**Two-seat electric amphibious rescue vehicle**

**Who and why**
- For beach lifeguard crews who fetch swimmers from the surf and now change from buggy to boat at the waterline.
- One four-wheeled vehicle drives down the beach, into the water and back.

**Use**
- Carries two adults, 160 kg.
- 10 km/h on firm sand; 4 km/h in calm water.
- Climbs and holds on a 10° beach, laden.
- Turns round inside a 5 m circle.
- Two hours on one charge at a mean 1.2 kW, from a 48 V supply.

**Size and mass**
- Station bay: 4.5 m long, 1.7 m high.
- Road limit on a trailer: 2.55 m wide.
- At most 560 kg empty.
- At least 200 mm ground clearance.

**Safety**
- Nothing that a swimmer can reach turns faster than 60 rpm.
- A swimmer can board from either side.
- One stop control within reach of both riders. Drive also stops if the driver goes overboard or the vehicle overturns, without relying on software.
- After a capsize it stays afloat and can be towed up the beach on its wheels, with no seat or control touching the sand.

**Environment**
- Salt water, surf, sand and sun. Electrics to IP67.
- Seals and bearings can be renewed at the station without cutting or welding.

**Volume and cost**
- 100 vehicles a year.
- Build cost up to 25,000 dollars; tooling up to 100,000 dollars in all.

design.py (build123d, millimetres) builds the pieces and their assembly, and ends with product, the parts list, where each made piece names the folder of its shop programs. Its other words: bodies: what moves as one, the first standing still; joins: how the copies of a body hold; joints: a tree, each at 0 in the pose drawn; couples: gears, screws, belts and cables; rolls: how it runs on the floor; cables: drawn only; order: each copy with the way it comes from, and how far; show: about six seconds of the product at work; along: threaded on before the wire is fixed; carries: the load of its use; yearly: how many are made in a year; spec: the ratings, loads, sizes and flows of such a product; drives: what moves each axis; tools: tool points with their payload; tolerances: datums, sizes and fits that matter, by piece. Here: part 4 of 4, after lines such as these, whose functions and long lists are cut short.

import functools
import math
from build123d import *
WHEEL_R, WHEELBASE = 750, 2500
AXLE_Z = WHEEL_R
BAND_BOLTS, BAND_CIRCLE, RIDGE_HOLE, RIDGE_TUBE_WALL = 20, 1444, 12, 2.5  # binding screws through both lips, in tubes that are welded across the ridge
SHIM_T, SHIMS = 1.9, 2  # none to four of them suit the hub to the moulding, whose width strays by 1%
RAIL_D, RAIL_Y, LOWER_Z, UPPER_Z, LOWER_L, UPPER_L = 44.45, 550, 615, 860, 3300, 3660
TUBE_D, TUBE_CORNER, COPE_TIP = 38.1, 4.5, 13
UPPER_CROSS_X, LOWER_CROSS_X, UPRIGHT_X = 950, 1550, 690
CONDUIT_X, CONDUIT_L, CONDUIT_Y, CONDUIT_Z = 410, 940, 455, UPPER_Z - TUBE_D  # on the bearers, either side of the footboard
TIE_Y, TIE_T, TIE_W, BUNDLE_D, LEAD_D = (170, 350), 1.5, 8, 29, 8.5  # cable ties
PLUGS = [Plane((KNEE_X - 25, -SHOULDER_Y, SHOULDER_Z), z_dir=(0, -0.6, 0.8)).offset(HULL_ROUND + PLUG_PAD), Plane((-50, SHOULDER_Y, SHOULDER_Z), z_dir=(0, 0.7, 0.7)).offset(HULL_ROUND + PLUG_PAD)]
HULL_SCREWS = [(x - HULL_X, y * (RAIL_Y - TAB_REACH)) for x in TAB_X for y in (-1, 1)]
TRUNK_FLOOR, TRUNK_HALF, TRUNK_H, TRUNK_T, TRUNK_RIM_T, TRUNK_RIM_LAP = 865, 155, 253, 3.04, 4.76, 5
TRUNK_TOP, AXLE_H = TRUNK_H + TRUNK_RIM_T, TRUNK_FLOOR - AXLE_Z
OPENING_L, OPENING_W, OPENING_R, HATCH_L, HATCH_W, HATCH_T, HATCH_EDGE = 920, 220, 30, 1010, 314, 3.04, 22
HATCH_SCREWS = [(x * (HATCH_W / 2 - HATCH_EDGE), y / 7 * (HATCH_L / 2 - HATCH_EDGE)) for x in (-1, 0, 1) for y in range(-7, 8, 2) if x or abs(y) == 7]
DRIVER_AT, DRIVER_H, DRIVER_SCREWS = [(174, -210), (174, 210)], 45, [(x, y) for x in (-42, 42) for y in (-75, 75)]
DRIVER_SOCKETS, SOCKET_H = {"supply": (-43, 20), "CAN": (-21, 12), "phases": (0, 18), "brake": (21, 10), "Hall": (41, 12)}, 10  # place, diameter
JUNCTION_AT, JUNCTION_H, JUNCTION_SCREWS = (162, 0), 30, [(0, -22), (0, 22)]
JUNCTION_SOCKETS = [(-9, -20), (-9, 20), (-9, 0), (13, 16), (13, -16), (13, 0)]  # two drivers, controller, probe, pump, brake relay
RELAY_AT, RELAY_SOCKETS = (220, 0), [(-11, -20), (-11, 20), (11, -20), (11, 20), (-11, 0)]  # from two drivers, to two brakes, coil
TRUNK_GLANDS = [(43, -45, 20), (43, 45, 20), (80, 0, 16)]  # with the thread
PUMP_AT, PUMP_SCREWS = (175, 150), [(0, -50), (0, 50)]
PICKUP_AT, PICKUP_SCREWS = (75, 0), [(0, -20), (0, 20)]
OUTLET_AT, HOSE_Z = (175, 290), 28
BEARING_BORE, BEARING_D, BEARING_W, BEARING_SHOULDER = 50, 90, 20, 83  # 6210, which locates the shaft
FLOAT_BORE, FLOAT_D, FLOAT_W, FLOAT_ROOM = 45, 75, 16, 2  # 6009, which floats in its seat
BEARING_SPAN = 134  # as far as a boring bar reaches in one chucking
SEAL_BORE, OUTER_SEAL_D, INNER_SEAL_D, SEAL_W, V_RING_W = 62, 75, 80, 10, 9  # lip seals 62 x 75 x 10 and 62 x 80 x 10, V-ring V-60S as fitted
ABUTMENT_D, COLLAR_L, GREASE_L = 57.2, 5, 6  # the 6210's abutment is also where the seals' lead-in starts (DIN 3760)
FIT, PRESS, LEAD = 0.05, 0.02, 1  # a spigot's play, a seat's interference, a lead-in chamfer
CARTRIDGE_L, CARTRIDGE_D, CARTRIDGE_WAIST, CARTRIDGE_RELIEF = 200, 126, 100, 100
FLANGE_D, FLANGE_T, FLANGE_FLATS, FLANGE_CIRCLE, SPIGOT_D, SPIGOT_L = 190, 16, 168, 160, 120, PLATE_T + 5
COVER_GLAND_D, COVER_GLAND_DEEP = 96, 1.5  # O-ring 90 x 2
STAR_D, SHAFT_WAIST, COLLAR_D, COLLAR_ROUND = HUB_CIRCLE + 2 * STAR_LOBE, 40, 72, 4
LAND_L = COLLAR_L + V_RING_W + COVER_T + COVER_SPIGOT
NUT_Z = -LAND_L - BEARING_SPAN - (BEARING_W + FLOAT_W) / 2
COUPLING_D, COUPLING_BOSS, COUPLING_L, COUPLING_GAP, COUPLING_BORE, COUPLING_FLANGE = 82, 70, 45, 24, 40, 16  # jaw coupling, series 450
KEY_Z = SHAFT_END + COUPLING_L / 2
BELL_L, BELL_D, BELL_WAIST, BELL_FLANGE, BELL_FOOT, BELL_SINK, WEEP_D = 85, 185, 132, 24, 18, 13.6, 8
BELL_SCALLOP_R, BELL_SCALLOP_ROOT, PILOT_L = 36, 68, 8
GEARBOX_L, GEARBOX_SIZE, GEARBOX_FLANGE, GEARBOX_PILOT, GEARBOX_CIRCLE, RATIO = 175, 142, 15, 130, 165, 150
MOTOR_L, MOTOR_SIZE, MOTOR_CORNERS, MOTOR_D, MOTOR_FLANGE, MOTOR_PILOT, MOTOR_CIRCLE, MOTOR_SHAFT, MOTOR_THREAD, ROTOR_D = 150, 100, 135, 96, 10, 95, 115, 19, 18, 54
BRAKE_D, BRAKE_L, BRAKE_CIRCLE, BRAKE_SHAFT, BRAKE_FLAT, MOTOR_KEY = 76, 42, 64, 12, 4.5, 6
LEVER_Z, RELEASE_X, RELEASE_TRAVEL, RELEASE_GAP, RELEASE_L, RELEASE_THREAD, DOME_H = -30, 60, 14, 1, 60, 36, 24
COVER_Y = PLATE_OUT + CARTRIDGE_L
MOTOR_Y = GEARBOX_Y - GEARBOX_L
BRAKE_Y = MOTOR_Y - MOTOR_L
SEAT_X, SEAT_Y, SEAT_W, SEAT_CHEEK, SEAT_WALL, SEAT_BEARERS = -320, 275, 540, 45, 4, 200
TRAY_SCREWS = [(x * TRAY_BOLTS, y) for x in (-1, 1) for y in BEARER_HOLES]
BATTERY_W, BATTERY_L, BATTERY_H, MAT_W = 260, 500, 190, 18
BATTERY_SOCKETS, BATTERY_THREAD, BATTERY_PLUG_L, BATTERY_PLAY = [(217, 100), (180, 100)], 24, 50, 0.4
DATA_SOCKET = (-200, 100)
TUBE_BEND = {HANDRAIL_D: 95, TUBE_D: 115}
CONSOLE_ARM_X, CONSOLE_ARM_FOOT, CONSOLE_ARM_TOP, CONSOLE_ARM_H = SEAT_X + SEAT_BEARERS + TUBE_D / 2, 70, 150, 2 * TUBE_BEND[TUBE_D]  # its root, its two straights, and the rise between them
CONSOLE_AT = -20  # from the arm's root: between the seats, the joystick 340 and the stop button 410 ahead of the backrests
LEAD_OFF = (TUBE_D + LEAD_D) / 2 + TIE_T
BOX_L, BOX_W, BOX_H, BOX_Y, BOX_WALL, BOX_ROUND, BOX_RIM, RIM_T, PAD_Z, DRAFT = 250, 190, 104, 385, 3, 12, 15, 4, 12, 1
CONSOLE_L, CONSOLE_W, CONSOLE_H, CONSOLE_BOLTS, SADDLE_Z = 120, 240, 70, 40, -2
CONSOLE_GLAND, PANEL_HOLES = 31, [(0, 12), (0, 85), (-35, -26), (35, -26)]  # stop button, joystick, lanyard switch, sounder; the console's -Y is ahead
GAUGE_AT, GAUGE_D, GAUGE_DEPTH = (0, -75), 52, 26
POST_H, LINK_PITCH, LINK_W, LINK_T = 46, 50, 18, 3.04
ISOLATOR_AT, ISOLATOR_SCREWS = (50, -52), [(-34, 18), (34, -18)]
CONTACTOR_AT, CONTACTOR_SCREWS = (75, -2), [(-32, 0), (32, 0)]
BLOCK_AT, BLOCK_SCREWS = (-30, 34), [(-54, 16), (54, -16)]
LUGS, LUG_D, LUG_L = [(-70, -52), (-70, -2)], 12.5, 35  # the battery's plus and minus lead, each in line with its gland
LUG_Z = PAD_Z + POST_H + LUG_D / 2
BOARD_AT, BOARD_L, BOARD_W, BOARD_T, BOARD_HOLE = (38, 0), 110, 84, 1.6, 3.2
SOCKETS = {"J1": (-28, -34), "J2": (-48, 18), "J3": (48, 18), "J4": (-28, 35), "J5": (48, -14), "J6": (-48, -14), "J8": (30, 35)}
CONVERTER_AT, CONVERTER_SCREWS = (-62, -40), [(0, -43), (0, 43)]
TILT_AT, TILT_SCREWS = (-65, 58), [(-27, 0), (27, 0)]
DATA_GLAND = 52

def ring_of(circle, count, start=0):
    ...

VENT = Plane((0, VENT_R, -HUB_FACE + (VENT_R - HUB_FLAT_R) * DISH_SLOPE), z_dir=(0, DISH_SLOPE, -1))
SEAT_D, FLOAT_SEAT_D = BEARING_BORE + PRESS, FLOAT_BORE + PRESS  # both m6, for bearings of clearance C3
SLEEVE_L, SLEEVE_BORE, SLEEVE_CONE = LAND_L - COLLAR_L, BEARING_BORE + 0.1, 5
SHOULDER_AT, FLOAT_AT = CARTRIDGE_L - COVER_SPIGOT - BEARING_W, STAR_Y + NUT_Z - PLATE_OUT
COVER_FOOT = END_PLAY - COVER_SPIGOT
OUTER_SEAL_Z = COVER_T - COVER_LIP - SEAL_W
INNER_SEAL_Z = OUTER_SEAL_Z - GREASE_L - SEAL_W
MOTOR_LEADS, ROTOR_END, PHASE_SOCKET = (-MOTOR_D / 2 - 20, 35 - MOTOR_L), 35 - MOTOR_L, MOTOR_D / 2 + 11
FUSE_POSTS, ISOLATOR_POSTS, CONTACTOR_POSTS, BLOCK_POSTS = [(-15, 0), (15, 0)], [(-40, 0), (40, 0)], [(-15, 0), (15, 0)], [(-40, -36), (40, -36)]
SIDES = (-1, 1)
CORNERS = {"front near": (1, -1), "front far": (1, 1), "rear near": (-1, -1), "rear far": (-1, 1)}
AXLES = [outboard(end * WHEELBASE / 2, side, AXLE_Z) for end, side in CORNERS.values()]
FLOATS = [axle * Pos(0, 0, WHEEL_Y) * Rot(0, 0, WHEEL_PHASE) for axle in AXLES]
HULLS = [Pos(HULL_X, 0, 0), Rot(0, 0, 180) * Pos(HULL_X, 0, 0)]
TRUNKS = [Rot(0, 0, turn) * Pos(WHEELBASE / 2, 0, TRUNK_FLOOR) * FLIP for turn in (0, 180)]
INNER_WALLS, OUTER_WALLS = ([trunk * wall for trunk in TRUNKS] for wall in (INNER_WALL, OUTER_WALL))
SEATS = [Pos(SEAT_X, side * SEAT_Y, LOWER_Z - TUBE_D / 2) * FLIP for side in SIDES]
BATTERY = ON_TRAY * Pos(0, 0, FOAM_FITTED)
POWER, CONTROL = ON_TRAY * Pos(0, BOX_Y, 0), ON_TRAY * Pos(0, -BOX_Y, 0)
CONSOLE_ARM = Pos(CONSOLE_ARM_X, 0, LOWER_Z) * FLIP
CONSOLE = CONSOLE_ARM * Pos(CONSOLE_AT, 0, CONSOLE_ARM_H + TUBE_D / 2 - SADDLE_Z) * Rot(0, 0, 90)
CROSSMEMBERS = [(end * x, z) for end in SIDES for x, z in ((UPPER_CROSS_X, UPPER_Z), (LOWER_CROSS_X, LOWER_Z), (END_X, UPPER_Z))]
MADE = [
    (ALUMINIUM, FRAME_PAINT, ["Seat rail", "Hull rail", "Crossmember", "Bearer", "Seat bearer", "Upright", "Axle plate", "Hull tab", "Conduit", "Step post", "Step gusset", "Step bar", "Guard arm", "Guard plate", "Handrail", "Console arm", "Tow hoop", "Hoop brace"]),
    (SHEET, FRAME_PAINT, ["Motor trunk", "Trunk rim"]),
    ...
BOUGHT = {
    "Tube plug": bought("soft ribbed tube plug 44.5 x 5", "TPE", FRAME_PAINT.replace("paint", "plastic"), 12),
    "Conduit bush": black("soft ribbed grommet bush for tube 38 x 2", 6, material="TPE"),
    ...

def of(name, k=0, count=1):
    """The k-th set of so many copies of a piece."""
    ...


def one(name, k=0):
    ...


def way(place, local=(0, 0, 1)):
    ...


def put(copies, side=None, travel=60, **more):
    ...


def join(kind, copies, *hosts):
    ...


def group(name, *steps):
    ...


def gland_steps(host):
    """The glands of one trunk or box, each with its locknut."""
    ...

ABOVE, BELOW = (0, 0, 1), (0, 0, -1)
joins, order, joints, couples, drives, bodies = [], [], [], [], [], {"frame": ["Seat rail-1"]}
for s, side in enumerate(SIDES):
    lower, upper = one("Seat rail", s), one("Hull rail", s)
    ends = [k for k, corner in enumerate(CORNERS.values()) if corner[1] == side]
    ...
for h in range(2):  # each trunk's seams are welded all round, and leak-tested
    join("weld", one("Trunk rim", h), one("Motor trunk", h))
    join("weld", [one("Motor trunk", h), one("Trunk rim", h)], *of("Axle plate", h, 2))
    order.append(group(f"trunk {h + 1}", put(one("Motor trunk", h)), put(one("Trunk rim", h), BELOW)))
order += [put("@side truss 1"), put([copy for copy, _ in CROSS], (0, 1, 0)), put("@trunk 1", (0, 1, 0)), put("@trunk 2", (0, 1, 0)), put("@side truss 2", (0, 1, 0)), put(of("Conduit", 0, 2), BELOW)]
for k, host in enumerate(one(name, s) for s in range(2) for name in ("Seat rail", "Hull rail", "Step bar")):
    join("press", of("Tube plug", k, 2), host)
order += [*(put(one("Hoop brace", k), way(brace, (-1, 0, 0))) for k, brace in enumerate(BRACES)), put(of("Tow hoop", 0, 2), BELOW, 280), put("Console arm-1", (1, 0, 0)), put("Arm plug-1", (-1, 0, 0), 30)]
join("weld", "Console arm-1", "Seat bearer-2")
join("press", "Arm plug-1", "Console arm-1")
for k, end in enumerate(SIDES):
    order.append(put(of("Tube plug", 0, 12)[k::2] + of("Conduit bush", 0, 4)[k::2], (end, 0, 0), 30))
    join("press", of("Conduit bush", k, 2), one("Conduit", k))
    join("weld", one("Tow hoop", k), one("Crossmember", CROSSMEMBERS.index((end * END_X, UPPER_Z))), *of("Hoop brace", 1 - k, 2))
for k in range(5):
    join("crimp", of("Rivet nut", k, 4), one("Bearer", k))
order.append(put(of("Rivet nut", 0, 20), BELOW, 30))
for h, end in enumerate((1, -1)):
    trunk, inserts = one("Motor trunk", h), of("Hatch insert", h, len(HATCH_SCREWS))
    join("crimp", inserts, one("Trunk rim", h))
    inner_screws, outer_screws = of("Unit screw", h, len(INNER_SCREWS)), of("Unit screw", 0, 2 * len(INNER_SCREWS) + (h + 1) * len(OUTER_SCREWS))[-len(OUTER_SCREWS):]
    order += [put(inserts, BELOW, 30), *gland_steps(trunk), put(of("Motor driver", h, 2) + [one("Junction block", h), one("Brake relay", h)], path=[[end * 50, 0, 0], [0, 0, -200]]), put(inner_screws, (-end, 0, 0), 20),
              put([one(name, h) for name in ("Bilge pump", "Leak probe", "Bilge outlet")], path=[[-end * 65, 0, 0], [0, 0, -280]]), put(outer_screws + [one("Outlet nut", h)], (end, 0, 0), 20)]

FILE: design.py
# Hulls; their bosses and sockets are spin-welded
for h, hull in enumerate(HULLS):
    name, count = one("Hull", h), len(HULL_SCREWS)
    join("weld", of("Hull boss", h, count) + of("Drain socket", h, 2) + [one("Breather socket", h)], name)
    plugs = [put(copy, way(hull * plug.location), 30) for piece in ("Drain socket", "Drain plug") for copy, plug in zip(of(piece, h, 2), PLUGS)]
    order += [group(f"hull {h + 1}", put(name), put(of("Hull boss", h, count) + of("Hull insert", h, count) + [one("Breather socket", h)], BELOW, 30), put(one("Hull breather", h), BELOW, 30), *plugs)]
    order += [put(f"@hull {h + 1}", ABOVE), put(of("Hull washer", h, count), BELOW, 300), put(of("Hull screw", h, count), BELOW, 320)]

# The four joints. A shaft is built up on the bench and slides into its cartridge. With the coupling's ring jacked loose, its hub lifts off by hand;
# with the cover's screws out, the shaft slides out again, and seals, sleeve and bearings are renewed as a set.
wheel_steps = []
for k, (corner, (end, side)) in enumerate(CORNERS.items()):
    c = functools.partial(one, k=k)
    out, inward, wheel, rotor = (0, side, 0), (0, -side, 0), f"{corner} wheel", f"{corner} rotor"
    turning = ["Stub shaft", "Seal sleeve", "Sleeve O-ring", "Sand excluder", "Bearing inner ring", "Bearing spacer", "Floating inner ring", "Shaft locknut", "Shaft key", "Shaft coupling hub", "Coupling clamp ring", "Coupling spider", "Gearbox coupling hub", "Gearbox output",
               "Hub disc", "Hub drum", "Drum ring", "Wheel body", "Vent socket", "Wheel vent", "Tread band", "Clamp disc", "Cap insert", "Centre cap", "Cap washer", "Cap screw"]
    sets = {"Coupling screw": 4, "Hub shim": SHIMS, "Hub washer": 6, "Hub screw": 6, "Clamp screw": 6, "Wheel boss": 12, "Wheel insert": 12, "Wheel screw": 12, "Ridge tube": BAND_BOLTS, "Band barrel": BAND_BOLTS, "Band screw": BAND_BOLTS}
    bodies[wheel] = [*map(c, turning), *(copy for name, count in sets.items() for copy in of(name, k, count))]
    bodies[rotor] = [c("Motor rotor"), c("Gearbox input"), c("Brake disc")]
    joints += [{"name": name, "type": "hinge", "on": "frame", "moves": name, "at": [end * WHEELBASE / 2, side * y, AXLE_Z], "axis": [0, 1, 0]} for name, y in ((wheel, COVER_Y - BEARING_SPAN / 2), (rotor, MOTOR_Y - MOTOR_L / 2))]
    couples.append({"follows": rotor, "drive": wheel, "ratio": RATIO, "between": [c("Gearbox input"), c("Gearbox output")], "unit": True})
    # The gearbox passes 85% of the motor's 4.8 N m, and of the 7.7 at the driver's limit. Turning on the spot with two riders asks 1,045 N m times the ground's friction: 630 on sand, 840 on dry concrete.
    drives.append({"joint": wheel, "by": [c("Motor stator"), c("Motor rotor")], "rated": 610, "peak": 980, "speed": 240, "brake": True})
    join("press", [c("Bearing inner ring"), c("Floating inner ring")], c("Stub shaft"))
    join("press", c("Sand excluder"), c("Seal sleeve"))  # stretched on
    join("press", [c("Lip seal"), c("Inner lip seal")], c("Seal cover"))
    join("clamp", c("Shaft coupling hub"), c("Stub shaft"))
    join("press", c("Gearbox coupling hub"), c("Gearbox output"))  # keyed, and put on warm
    join("weld", c("Hub drum"), c("Hub disc"))  # TIG
    join("weld", c("Drum ring"), c("Hub drum"))
    join("press", c("Tread band"), c("Wheel body"))  # stretched over the ridge
    join("weld", [c("Vent socket"), *of("Wheel boss", k, 12)], c("Wheel body"))  # spin-welded
    join("weld", of("Ridge tube", k, BAND_BOLTS), c("Wheel body"))  # by a heated cone from each side; then the float is leak-tested through its vent socket
    join("weld", [c("Guard vent socket"), *of("Guard boss", k, 3)], c("Splash guard"))  # spin-welded
    join("crimp", c("Cap insert"), c("Clamp disc"))
    high_screws = of("Guard screw", k, 3)
    low_screw = high_screws.pop(end == side)  # the guard's arm lies between it and the two others
    order += [
        group(f"{corner} sleeve", put(c("Seal sleeve")), put(c("Sleeve O-ring"), inward, 20), put(c("Sand excluder"), inward, 50)),
        group(f"{corner} cover", put(c("Seal cover")), put(c("Lip seal"), inward, 40), put(c("Inner lip seal"), inward, 30), put(c("Cover O-ring"), inward, 15), put(c("Grease nipple"), BELOW, 20)),
        group(f"{corner} shaft", put(c("Stub shaft")), put(f"@{corner} sleeve", inward, 260), put(f"@{corner} cover", inward, 260), put([c("Bearing outer ring"), c("Bearing inner ring")], inward, 220), put(c("Bearing spacer"), inward, 200),
              put([c("Floating outer ring"), c("Floating inner ring")], inward, 90), put(c("Shaft locknut"), inward, 70), put(c("Shaft key"), way(AXLES[k], (1, 0, 0)), 15)),
        group(f"{corner} cartridge", put(c("Bearing cartridge")), put(f"@{corner} shaft", out, 230), put(of("Cover screw", k, 6), out, 70), put([c("Shaft coupling hub"), c("Coupling clamp ring")], inward, 80),
              put(of("Coupling screw", k, 4), inward, 60), put(c("Coupling spider"), inward, 40), put([c("Flange O-ring"), *of("Screw O-ring", k, 8)], inward, 60)),
        group(f"{corner} drive", put([c("Gearbox housing"), c("Gearbox output"), c("Gearbox input")]), put([c("Motor stator"), c("Motor rotor")], inward, 50), put(of("Motor screw", k, 4), inward, 30), put([c("Brake body"), c("Brake disc")], inward, 35), put(of("Brake screw", k, 3), inward, 60), put(c("Gearbox coupling hub"), out, 60)),
        put(c("Gearbox bell"), path=[[0, -side * 75, 0], [0, 0, -260]]), put(of("Bell screw", k, 2), out, 40), put(f"@{corner} cartridge", out, 60), put(of("Cartridge washer", k, 6), out, 20), put(of("Cartridge screw", k, 6), out, 60),
        put(f"@{corner} drive", path=[[0, -side * 90, 0], [0, 0, -240]]), put(of("Gearbox screw", k, 4), path=[[0, -side * 215, 0], [0, 0, -240]]),
        group(f"{corner} guard", put(c("Splash guard")), put(of("Guard boss", k, 3) + of("Guard insert", k, 3) + [c("Guard vent socket")], inward, 30), put(c("Guard vent"), inward, 20)), put(f"@{corner} guard", out), put(low_screw, path=[[0, -side * 40, 0], [0, 0, 520]]), put(high_screws, path=[[0, -side * 40, 0], [0, 0, -640]]),
    ]
    wheel_steps += [
        group(f"{corner} hub", put(c("Hub disc")), put(c("Hub drum"), out), put(c("Drum ring"), out, 30)),
        group(wheel, put(c("Wheel body")), *(put(of("Wheel boss", n, 6) + of("Wheel insert", n, 6), face, 30) for n, face in enumerate((inward, out), 2 * k)), put(of("Ridge tube", k, BAND_BOLTS), out, 50),
              *(put(c(name), way(FLOATS[k] * VENT.location), 20) for name in ("Vent socket", "Wheel vent")), put(c("Tread band"), out, 230), put(of("Band barrel", k, BAND_BOLTS), out, 70), put(of("Band screw", k, BAND_BOLTS), inward, 20),
              put(f"@{corner} hub", inward, 400), put(of("Wheel screw", 2 * k, 6), inward, 35)),
        put(f"@{wheel}", out, 250), put(of("Hub washer", k, 6), out, 400), put(of("Hub screw", k, 6), out, 400), *(put(shim, out, 30) for shim in of("Hub shim", k, SHIMS)),
        group(f"{corner} clamp", put(c("Clamp disc")), put(c("Cap insert"), out, 30)), put(f"@{corner} clamp", out, 40), put(of("Clamp screw", k, 6) + of("Wheel screw", 2 * k + 1, 6), out, 35),
        put(c("Centre cap"), out, 20), put(c("Cap washer"), out, 10), put(c("Cap screw"), out, 35),
    ]

# Hatches: no lead hangs on them. To roll a dead vehicle, its four thumb screws are turned right in; the dome nuts keep them captive.
for h in range(2):
    two = functools.partial(of, k=h, count=2)
    order += [group(f"hatch {h + 1}", put(one("Hatch", h)), put(two("Bush seal"), BELOW, 20), put(two("Release bush"), BELOW, 30), put(two("Bush nut"), ABOVE, 20), put(two("Release O-ring"), BELOW, 20), put(two("Release screw"), BELOW, 60), put(two("Release nut"), ABOVE, 20))]
    order += [put(one("Hatch gasket", h), BELOW, 20), put(f"@hatch {h + 1}", BELOW), put(of("Hatch screw", h, len(HATCH_SCREWS)), BELOW, 25)]

# Battery, boxes, floor, console and seats. The knurled brass inserts are melted in, not pressed
# Cables are connected before the hatches and lids close; the order has no step for them
join("press", of("Box insert", 0, 4), "Power box-1")
join("press", of("Box insert", 1, 4), "Control box-1")
join("press", of("Console insert", 0, 2), "Console-1")
join("glue", "Battery mat-1", "Battery tray-1")  # self-adhesive
for k, box in enumerate(["Power box-1", "Control box-1", "Console-1"]):
    join("press", of("Lid insert", k, 8), box)
deck_screws = of("Deck screw", 0, 20)
strap_screws = [copy for copy, (_, y) in zip(deck_screws, TRAY_SCREWS) if abs(y) < BATTERY_L / 2]
order += [
    group("power box", put("Power box-1"), put(of("Box insert", 0, 4), ABOVE, 15), put(of("Lid insert", 0, 8), BELOW, 15), *gland_steps("Power box-1"), put(["Main fuse-1", "Isolator-1", "Contactor-1", "Fuse block-1"], BELOW, 110), put(of("Pad screw", 0, 8), BELOW, 110),
          put(of("Bus bar", 0, 3) + of("Cable lug", 0, 2), BELOW, 70), put(of("Terminal screw", 0, 8), BELOW, 70), put(["Box seal-1", "Isolator seal-1"], BELOW, 45), put("Power box lid-1", BELOW, 45), put(of("Lid screw", 0, 8), BELOW, 20)),
    group("control box", put("Control box-1"), put(of("Box insert", 1, 4), ABOVE, 15), put(of("Lid insert", 1, 8), BELOW, 15), put(["Controller board-1", "Converter-1", "Tilt switch-1"], BELOW, 110), put(of("Board screw", 0, 4) + of("Pad screw", 2, 4), BELOW, 110), *gland_steps("Control box-1"),
          put("Box seal-2", BELOW, 20), put("Control box lid-1", BELOW, 20), put(of("Lid screw", 1, 8), BELOW, 20)),
    group("tray", put("Battery tray-1"), put(of("Battery stop", 0, 2), BELOW, 30), put(of("Stop screw", 0, 4), ABOVE, 25), put(of("Stop nut", 0, 4), BELOW, 30),
          put("@power box", BELOW, 40), put("@control box", BELOW, 40), put(of("Box screw", 0, 8), ABOVE, 20)),
    put("@tray", path=[[0, 0, -260], [-70, 0, 0], [0, 0, -260]]), put([copy for copy in deck_screws[:8] if copy not in strap_screws], BELOW, 280),
    put("Battery mat-1", BELOW, 300), put("Battery-1", path=[[0, 0, -160], [-25, 0, 0], [0, 0, -350]]), put(of("Battery strap", 0, 2), BELOW, 300), put(strap_screws, BELOW, 30), put(of("Battery plug", 0, 2), path=[[-110, 0, 0], [0, 0, -300]]),
    put("Footboard-1", path=[[0, 0, -175], [220, 0, 0], [70, 0, -90], [0, 0, -300]]), put(deck_screws[8:], BELOW, 30),
    group("panel", put("Console panel-1"), put(["Stop button-1", "Joystick-1", "Lanyard switch-1", "Sounder-1", "Battery gauge-1"], BELOW, 60), put([*of("Panel nut", 0, len(PANEL_HOLES)), "Gauge nut-1"], ABOVE, 55)),
    group("console", put("Console-1"), put(of("Lid insert", 2, 8), BELOW, 15), put(of("Console insert", 0, 2), ABOVE, 30), *gland_steps("Console-1"), put("Console seal-1", BELOW, 20), put("@panel", BELOW, 60), put(of("Lid screw", 2, 8), BELOW, 20)),
    put("@console", BELOW, 30), put(of("Console spacer", 0, 2), ABOVE, 40), put(of("Console screw", 0, 2), ABOVE, 50),
]
for k in range(2):
    join("weld", [one("Seat breather socket", k), *of("Seat boss", k, 4)], one("Seat", k))  # spin-welded
    brackets, screws = [], []
    for n, end in enumerate(SIDES, 2 * k):
        nuts = of("Rivet nut", len(deck_screws) // 2 + n, 2)
        join("crimp", nuts, one("Seat bracket", n))
        order.append(group(f"bracket {n + 1}", put(one("Seat bracket", n)), put(nuts, (end, 0, 0), 30)))
        brackets.append(put(f"@bracket {n + 1}", ABOVE, 20))
        screws.append(put(of("Deck screw", len(deck_screws) // 2 + n, 2), path=[[end * 200, 0, 0], [0, 0, -600]]))
    order += [group(f"seat {k + 1}", put(one("Seat", k)), put(of("Seat boss", k, 4) + of("Seat insert", k, 4) + [one("Seat breather socket", k)], ABOVE, 30), put(one("Seat breather", k), ABOVE, 30),
                    *brackets, put(of("Seat washer", k, 4), ABOVE, 40), put(of("Seat screw", k, 4), ABOVE, 60)), put(f"@seat {k + 1}", path=[[0, 0, -44], [-220, 0, 0], [0, 0, -450]]), *screws]
for k, end in enumerate(SIDES):
    join("tie", of("Frame tie", k, 4), one("Crossmember", CROSSMEMBERS.index((end * UPPER_CROSS_X, UPPER_Z))))
    join("tie", of("Ladder strap", k, 2), one("Step bar", k), one("Boarding ladder", k))
join("tie", of("Arm tie", 0, 2), "Console arm-1")
order += [put(of("Boarding ladder", 0, 2), ABOVE), *(put(of("Ladder strap", 0, 4)[n::2], path=[[end * 135, 0, 0], [0, 0, 300]]) for n, end in enumerate(SIDES))]
order += [put(of("Frame tie", 0, 8) + of("Arm tie", 0, 2), in_place="tied"), *wheel_steps]


def cable(d, *legs, finish="black rubber"):
    """A cable along straight runs, bent at 3.4 diameters between them. A leg is a point, or a place and points in it."""
    points = [p for leg in legs for p in ([(leg[0] * Pos(*q)).position for q in leg[1:]] if isinstance(leg[0], Location) else [Vector(leg)])]
    ways = [(b - a).normalized() for a, b in zip(points, points[1:])]
    through = [(points[0], ways[0])]
    for corner, u, v in zip(points[1:], ways, ways[1:]):
        reach = 3.4 * d * math.tan(math.radians(u.get_angle(v)) / 2)
        through += [(corner - u * reach, u), (corner + v * reach, v)] if reach > 0.5 else [(corner, u)]
    through.append((points[-1], ways[-1]))
    return {"d": d, "finish": finish, "through": [["frame", [round(v, 2) for v in p], [round(v, 4) for v in u]] for p, u in through]}


# Supply rails
# 48 V: battery (60 Ah, 180 A, fused inside) - sealed plugs - main fuse 175 A - isolator - contactor - fuse block, by 35 mm2 leads (105 deg C, 210 A) and copper bus bars.
#       Each 40 A fuse feeds one motor driver by a 2 x 6 mm2 cable. A driver takes 35 A at most, so that four, with the 12 V rail, take 145 A: rated torque is there up to 19 rpm of the wheel.
#       Each driver feeds its motor (3 x 6 mm2 in silicone; 50 A rated, 80 A peak) and reads its Hall encoder and thermistor (7 cores).
#       It lifts its brake (0.3 A) through a contact of the trunk's brake relay, and reads the brake's release switch (4 cores): while a brake is released by hand, no wheel drives.
# 12 V: isolator's switched post - 7.5 A fuse in the fuse block - 2-core cable - converter (15 A) - J1 of the controller board - 10 A fuse.
#       J2: contactor coil (0.25 A) and precharge relay. J5, J6: to each trunk's junction block: stop line, CAN for two drivers, leak probe, and bilge pump (1.5 A) on a 3 A fuse of its own.
#       J3: gauge and sounder (0.1 A) on a 0.5 A fuse. J8: CAN from the battery's BMS. The gauge shows the charge; its lamps and the sounder warn of the last 30%, a leak, a hot drive and a released brake.
# 3.3 V: regulator on the board (0.15 A): microcontroller, CAN transceiver, and the joystick on J3. A broken core pulls an axis out of its 10 to 90%, which stops the drives.
# Stop: 12 V - 1 A fuse - stop button - lanyard switch (J3) - tilt switch (J4) - stop line (0.5 A), which feeds the contactor's coil, both brake relays' coils and the four drivers' safe torque off inputs.
#       Opening any of the three takes the torque off and breaks each brake's own lead, so the springs close the brakes at any speed, with no program and whatever the motors feed back.
BOARD_TOP = PAD_Z + BOARD_T

def to_socket(name, height=68):
    x, y = (a + b for a, b in zip(BOARD_AT, SOCKETS[name]))
    return (x, y, height), (x, y, BOARD_TOP)


# The console's lead runs under the seat bearer, and round the outside of the arm's bend.
LEAD_R = TUBE_BEND[TUBE_D] + LEAD_OFF
ROUND_ARM = [(CONSOLE_ARM_FOOT + x, 0, TUBE_BEND[TUBE_D] + z) for x, z in ring_of(2 * LEAD_R / math.cos(math.radians(15)), 12, -75)[:3]]
STOP_AT = Vector(*PANEL_HOLES[0], CONSOLE_GLAND)
# The converter's feed leaves the screw of the isolator's switched post, so that the isolator cuts the 12 V rail too.
SWITCHED_POST = Vector(*ISOLATOR_AT, PAD_Z + POST_H + LINK_T) + Vector(ISOLATOR_POSTS[1])
# Both leads of a brake dip beside its release lever, and pass under the lever's swing.
LEVER_PASS_Y, LEVER_PASS_H = BRAKE_Y + LEVER_Z - 25, AXLE_H + 60
cables = [
    *(cable(12, (BATTERY, (-BATTERY_W / 2 - BATTERY_PLUG_L, *socket), (turn, *socket)), (POWER, (turn, y, LUG_Z), (x - LUG_L, y, LUG_Z)), finish=finish) for socket, (x, y), turn, finish in zip(BATTERY_SOCKETS, LUGS, (-225, -255), ("red rubber", "black rubber"))),
    cable(4, (POWER, SWITCHED_POST + Vector(-3, 4, 3), (0, 48, 72), (0, 48, PAD_Z + 38)), finish="red rubber"),
    cable(8, (POWER, (0, 66, PAD_Z + 38), (0, 66, 82), (-320, 66, 82)), (CONTROL, (-320, -52, 30), (CONVERTER_AT[0] - 37, -52, 30))),
    cable(8, (POWER, (CONTACTOR_AT[0], 16, PAD_Z + 40), (CONTACTOR_AT[0], 16, 82), (-50, 32, 82), (-295, 32, 82)), (CONTROL, (-295, 18, 68), *to_socket("J2"))),
    cable(5, (CONTROL, (CONVERTER_AT[0] + 20, -34, PAD_Z + 32), (CONVERTER_AT[0] + 20, -34, 85), *to_socket("J1", 85))),
    cable(4, (CONTROL, (TILT_AT[0] + 10, TILT_AT[1], PAD_Z + 22), (TILT_AT[0] + 10, TILT_AT[1], 55), *to_socket("J4", 55))),
    cable(6, (BATTERY, (-BATTERY_W / 2 - SOCKET_H, *DATA_SOCKET), (-215, *DATA_SOCKET)), (CONTROL, (-215, DATA_GLAND, 68), (-80, DATA_GLAND, 68), *to_socket("J8"))),
    cable(8, (CONTROL, *to_socket("J3")[::-1], (SEAT_BEARERS, 18, 68)), (CONSOLE_ARM, (-TUBE_D / 2, 18 - BOX_Y, -LEAD_OFF), (-TUBE_D / 2, 0, -LEAD_OFF), *ROUND_ARM),
          (CONSOLE, (0, CONSOLE_AT - CONSOLE_ARM_FOOT - LEAD_R, -60), (0, CONSOLE_AT - CONSOLE_ARM_FOOT - LEAD_R + 55, CONSOLE_GLAND), (0, STOP_AT.Y - 10.5, CONSOLE_GLAND))),
    *(cable(4, (CONSOLE, STOP_AT + run.normalized() * 10.5, STOP_AT + run - run.normalized() * 10.5)) for run in (Vector(*place, CONSOLE_GLAND) - STOP_AT for place in PANEL_HOLES[1:])),
    cable(3, (CONSOLE, (*PANEL_HOLES[3], CONSOLE_H + HATCH_T - 48), (*PANEL_HOLES[3], 12), (12, GAUGE_AT[1], 12), (12, GAUGE_AT[1], CONSOLE_H + HATCH_T - GAUGE_DEPTH))),
]
CONDUIT_ENDS, LANE = (CONDUIT_X - CONDUIT_L / 2 - 25, CONDUIT_X + CONDUIT_L / 2), 7
WALL_X, (SUPPLY_H, SUPPLY_Y, _), SIGNAL_H = TRUNK_HALF - TRUNK_T, TRUNK_GLANDS[1], TRUNK_GLANDS[2][0]


def on_driver(socket, side, *more):
    """A driver's socket, and points that lie level with it; all in the trunk."""
    (h, y), x = DRIVER_AT[1], DRIVER_H + SOCKET_H - WALL_X
    return [(a, side * b, h + DRIVER_SOCKETS[socket][0]) for a, b in ((x, y), *more)]


def on_junction(socket, x, unit=(JUNCTION_AT, JUNCTION_SOCKETS)):
    h, y = unit[1][socket]
    return [(a, -y, unit[0][0] + h) for a in (JUNCTION_H + SOCKET_H - WALL_X, x)]


on_relay = functools.partial(on_junction, unit=(RELAY_AT, RELAY_SOCKETS))
for h, trunk in enumerate(TRUNKS):
    end, driver_y = 1 - 2 * h, DRIVER_AT[1][1]
    for lane, by in ((-1, 34), (1, 68)):  # the feeds run through a conduit to the front, and behind the seats to the rear; then along a crossmember
        y, x, side = -CONDUIT_Y - lane * LANE, end * (UPPER_CROSS_X + lane * LANE), end * lane
        run = [(a, y, CONDUIT_Z) for a in (CONDUIT_ENDS if end > 0 else (-800,))] + [(x, y, CONDUIT_Z), (x, -lane * SUPPLY_Y, CONDUIT_Z)]
        cables.append(cable(12, (POWER, (BLOCK_AT[0] + end * 48, by, 38), (end * 170, by, 38)), *run, (trunk, (-56, side * SUPPLY_Y, SUPPLY_H), *on_driver("supply", side, (-56, driver_y))[::-1])))
    run = [(a, CONDUIT_Y, CONDUIT_Z) for a in (CONDUIT_ENDS if end > 0 else (-800,))] + [(end * UPPER_CROSS_X, y, CONDUIT_Z) for y in (CONDUIT_Y, TIE_Y[0] - 30)]
    cables.append(cable(8, (CONTROL, *to_socket(("J5", "J6")[h])[::-1], (170 if end > 0 else -380, SOCKETS["J5"][1], 68)), *run, (trunk, (-275, 0, SIGNAL_H), (-82, 0, SIGNAL_H), *on_junction(2, -82)[::-1])))
    leads_y, brake_y = MOTOR_Y + MOTOR_LEADS[1], BRAKE_Y - 10
    for side in SIDES:
        cables += [
            cable(10, (trunk, *on_driver("phases", side, (0, driver_y), (0, leads_y + 20 + SOCKET_H))), finish="orange rubber"),
            cable(5, (trunk, *on_driver("Hall", side, (-60, driver_y), (0, leads_y)), (0, side * leads_y, AXLE_H - MOTOR_LEADS[0] + SOCKET_H))),
            cable(4, (trunk, *on_driver("brake", side, (-80, driver_y)), (-88, side * LEVER_PASS_Y, LEVER_PASS_H), *on_relay(side < 0, -95)[::-1])),
            cable(4, (trunk, *on_relay(2 + (side < 0), -85), (-66, side * LEVER_PASS_Y, AXLE_H + 45), (-66, side * brake_y, AXLE_H), (-BRAKE_D / 2, side * brake_y, AXLE_H))),
            cable(5, (trunk, *on_driver("CAN", side, (-78, driver_y)), *on_junction(side < 0, -78)[::-1])),
        ]
    wall = OUTER_WALLS[h]
    cables += [
        cable(4, (trunk, *on_junction(5, -96), *on_relay(4, -96)[::-1])),
        cable(4, (trunk, *on_junction(3, 60), (60, -JUNCTION_SOCKETS[3][1], PICKUP_AT[0])), (wall, (PICKUP_AT[0], -JUNCTION_SOCKETS[3][1], 42))),
        cable(5, (trunk, *on_junction(4, WALL_X - 50)), (wall, (PUMP_AT[0], PUMP_AT[1] - 60, 50))),
        cable(14, (wall, (PICKUP_AT[0] + 20, 0, HOSE_Z), (PUMP_AT[0], 0, HOSE_Z), (PUMP_AT[0], PUMP_AT[1] - 65, HOSE_Z)), finish="clear"),
        cable(14, (wall, (PUMP_AT[0], PUMP_AT[1] + 65, HOSE_Z), (OUTLET_AT[0], OUTLET_AT[1] - 30, HOSE_Z)), finish="clear"),
    ]

WHEELS = [f"{corner} wheel" for corner in CORNERS]

product = {
    "name": "Amphibious four-wheel water vehicle",
    "yearly": 100,
    "pieces": {**{name: {"folder": name.lower().replace(" ", "_"), "material": material, "finish": finish} for material, finish, names in MADE for name in names}, **BOUGHT},
    "bodies": bodies,
    "joins": joins,
    "joints": joints,
    "couples": couples,
    "drives": drives,
    "rolls": {"along": [1, 0, 0], "wheels": [[name, one("Tread band", k)] for k, name in enumerate(WHEELS)]},
    "tools": [{"on": one("Seat", k), "at": list((seat * Pos(0, 0, 88)).position), "payload_kg": 80} for k, seat in enumerate(SEATS)],
    "tolerances": {
        "Stub shaft": {"general": "ISO 2768-mK", "datums": [[COLLAR_D / 2 - 1, 0, -COLLAR_L], [SEAT_D / 2, 0, -LAND_L - BEARING_W / 2]],
                       "features": [{"at": [SEAT_D / 2, 0, -LAND_L - BEARING_W / 2], "size": "js6", "ra": 0.8}, {"at": [FLOAT_SEAT_D / 2, 0, NUT_Z + FLOAT_W / 2], "size": "js6", "ra": 0.8}, {"at": [-COUPLING_BORE / 2, 0, KEY_Z], "size": "h6"}]},
        "Seal sleeve": {"general": "ISO 2768-mK", "datums": [[ABUTMENT_D / 2 - 1, 0, 0], [SLEEVE_BORE / 2, 0, SLEEVE_L / 2]], "features": [{"at": [SEAL_BORE / 2, 0, SLEEVE_L / 2], "size": "h9", "ra": 0.4}]},
        # The shoulder's depth and the cover's spigot leave the 6210 an end play of 0.05 to 0.37, so the cover always seats.
        "Bearing cartridge": {"general": "ISO 2768-mK", "datums": [[COVER_GLAND_D / 2 + 2, 0, CARTRIDGE_L], [BEARING_D / 2, 0, SHOULDER_AT + BEARING_W / 2]],
                              "features": [{"at": [BEARING_D / 2, 0, SHOULDER_AT + BEARING_W / 2], "size": "H7", "ra": 1.6}, {"at": [FLOAT_D / 2, 0, FLOAT_AT + FLOAT_W / 2], "size": "H7", "ra": 1.6}, {"at": [BEARING_SHOULDER / 2 + 1, 0, SHOULDER_AT], "place": 0.05},
                                           {"at": [(SPIGOT_D - FIT) / 2, 0, -SPIGOT_L / 2], "size": "h8"}]},
        "Gearbox bell": {"general": "ISO 2768-mK", "datums": [[SPIGOT_D / 2 + 4, 0, 0], [SPIGOT_D / 2, 0, -BELL_FLANGE / 2]],
                         "features": [{"at": [d / 2, 0, z], "size": "H8"} for d, z in ((SPIGOT_D, -BELL_FLANGE / 2), (GEARBOX_PILOT, PILOT_L / 2 - BELL_L))]},
        "Seal cover": {"general": "ISO 2768-mK", "datums": [[BEARING_D / 2 + 4, 0, 0], [(BEARING_D - FIT) / 2, 0, COVER_FOOT / 2]],
                       "features": [{"at": [BEARING_D / 2 - 2, 0, COVER_FOOT], "place": 0.05}, *({"at": [d / 2, 0, z + SEAL_W / 2], "size": "H8"} for d, z in ((OUTER_SEAL_D, OUTER_SEAL_Z), (INNER_SEAL_D, INNER_SEAL_Z)))]},
    },
    "carries": [{"on": of("Seat", 0, 2), "newtons": 1600, "way": [0, 0, 1]}],  # two riders, when it is upright
    "cables": cables,
    "order": order,
    "show": [{"move": {"roll": round(2 * math.pi * WHEEL_R)}, "seconds": 3}, {"move": {"roll": 0}, "seconds": 3}],
    "spec": {"grams": 560000, "size": [4000, 2360, 1500], "volts": 48, "watts": 1200, "run_hours": 2, "ip": 67, "use": "vehicle, outdoor, wet"},
}
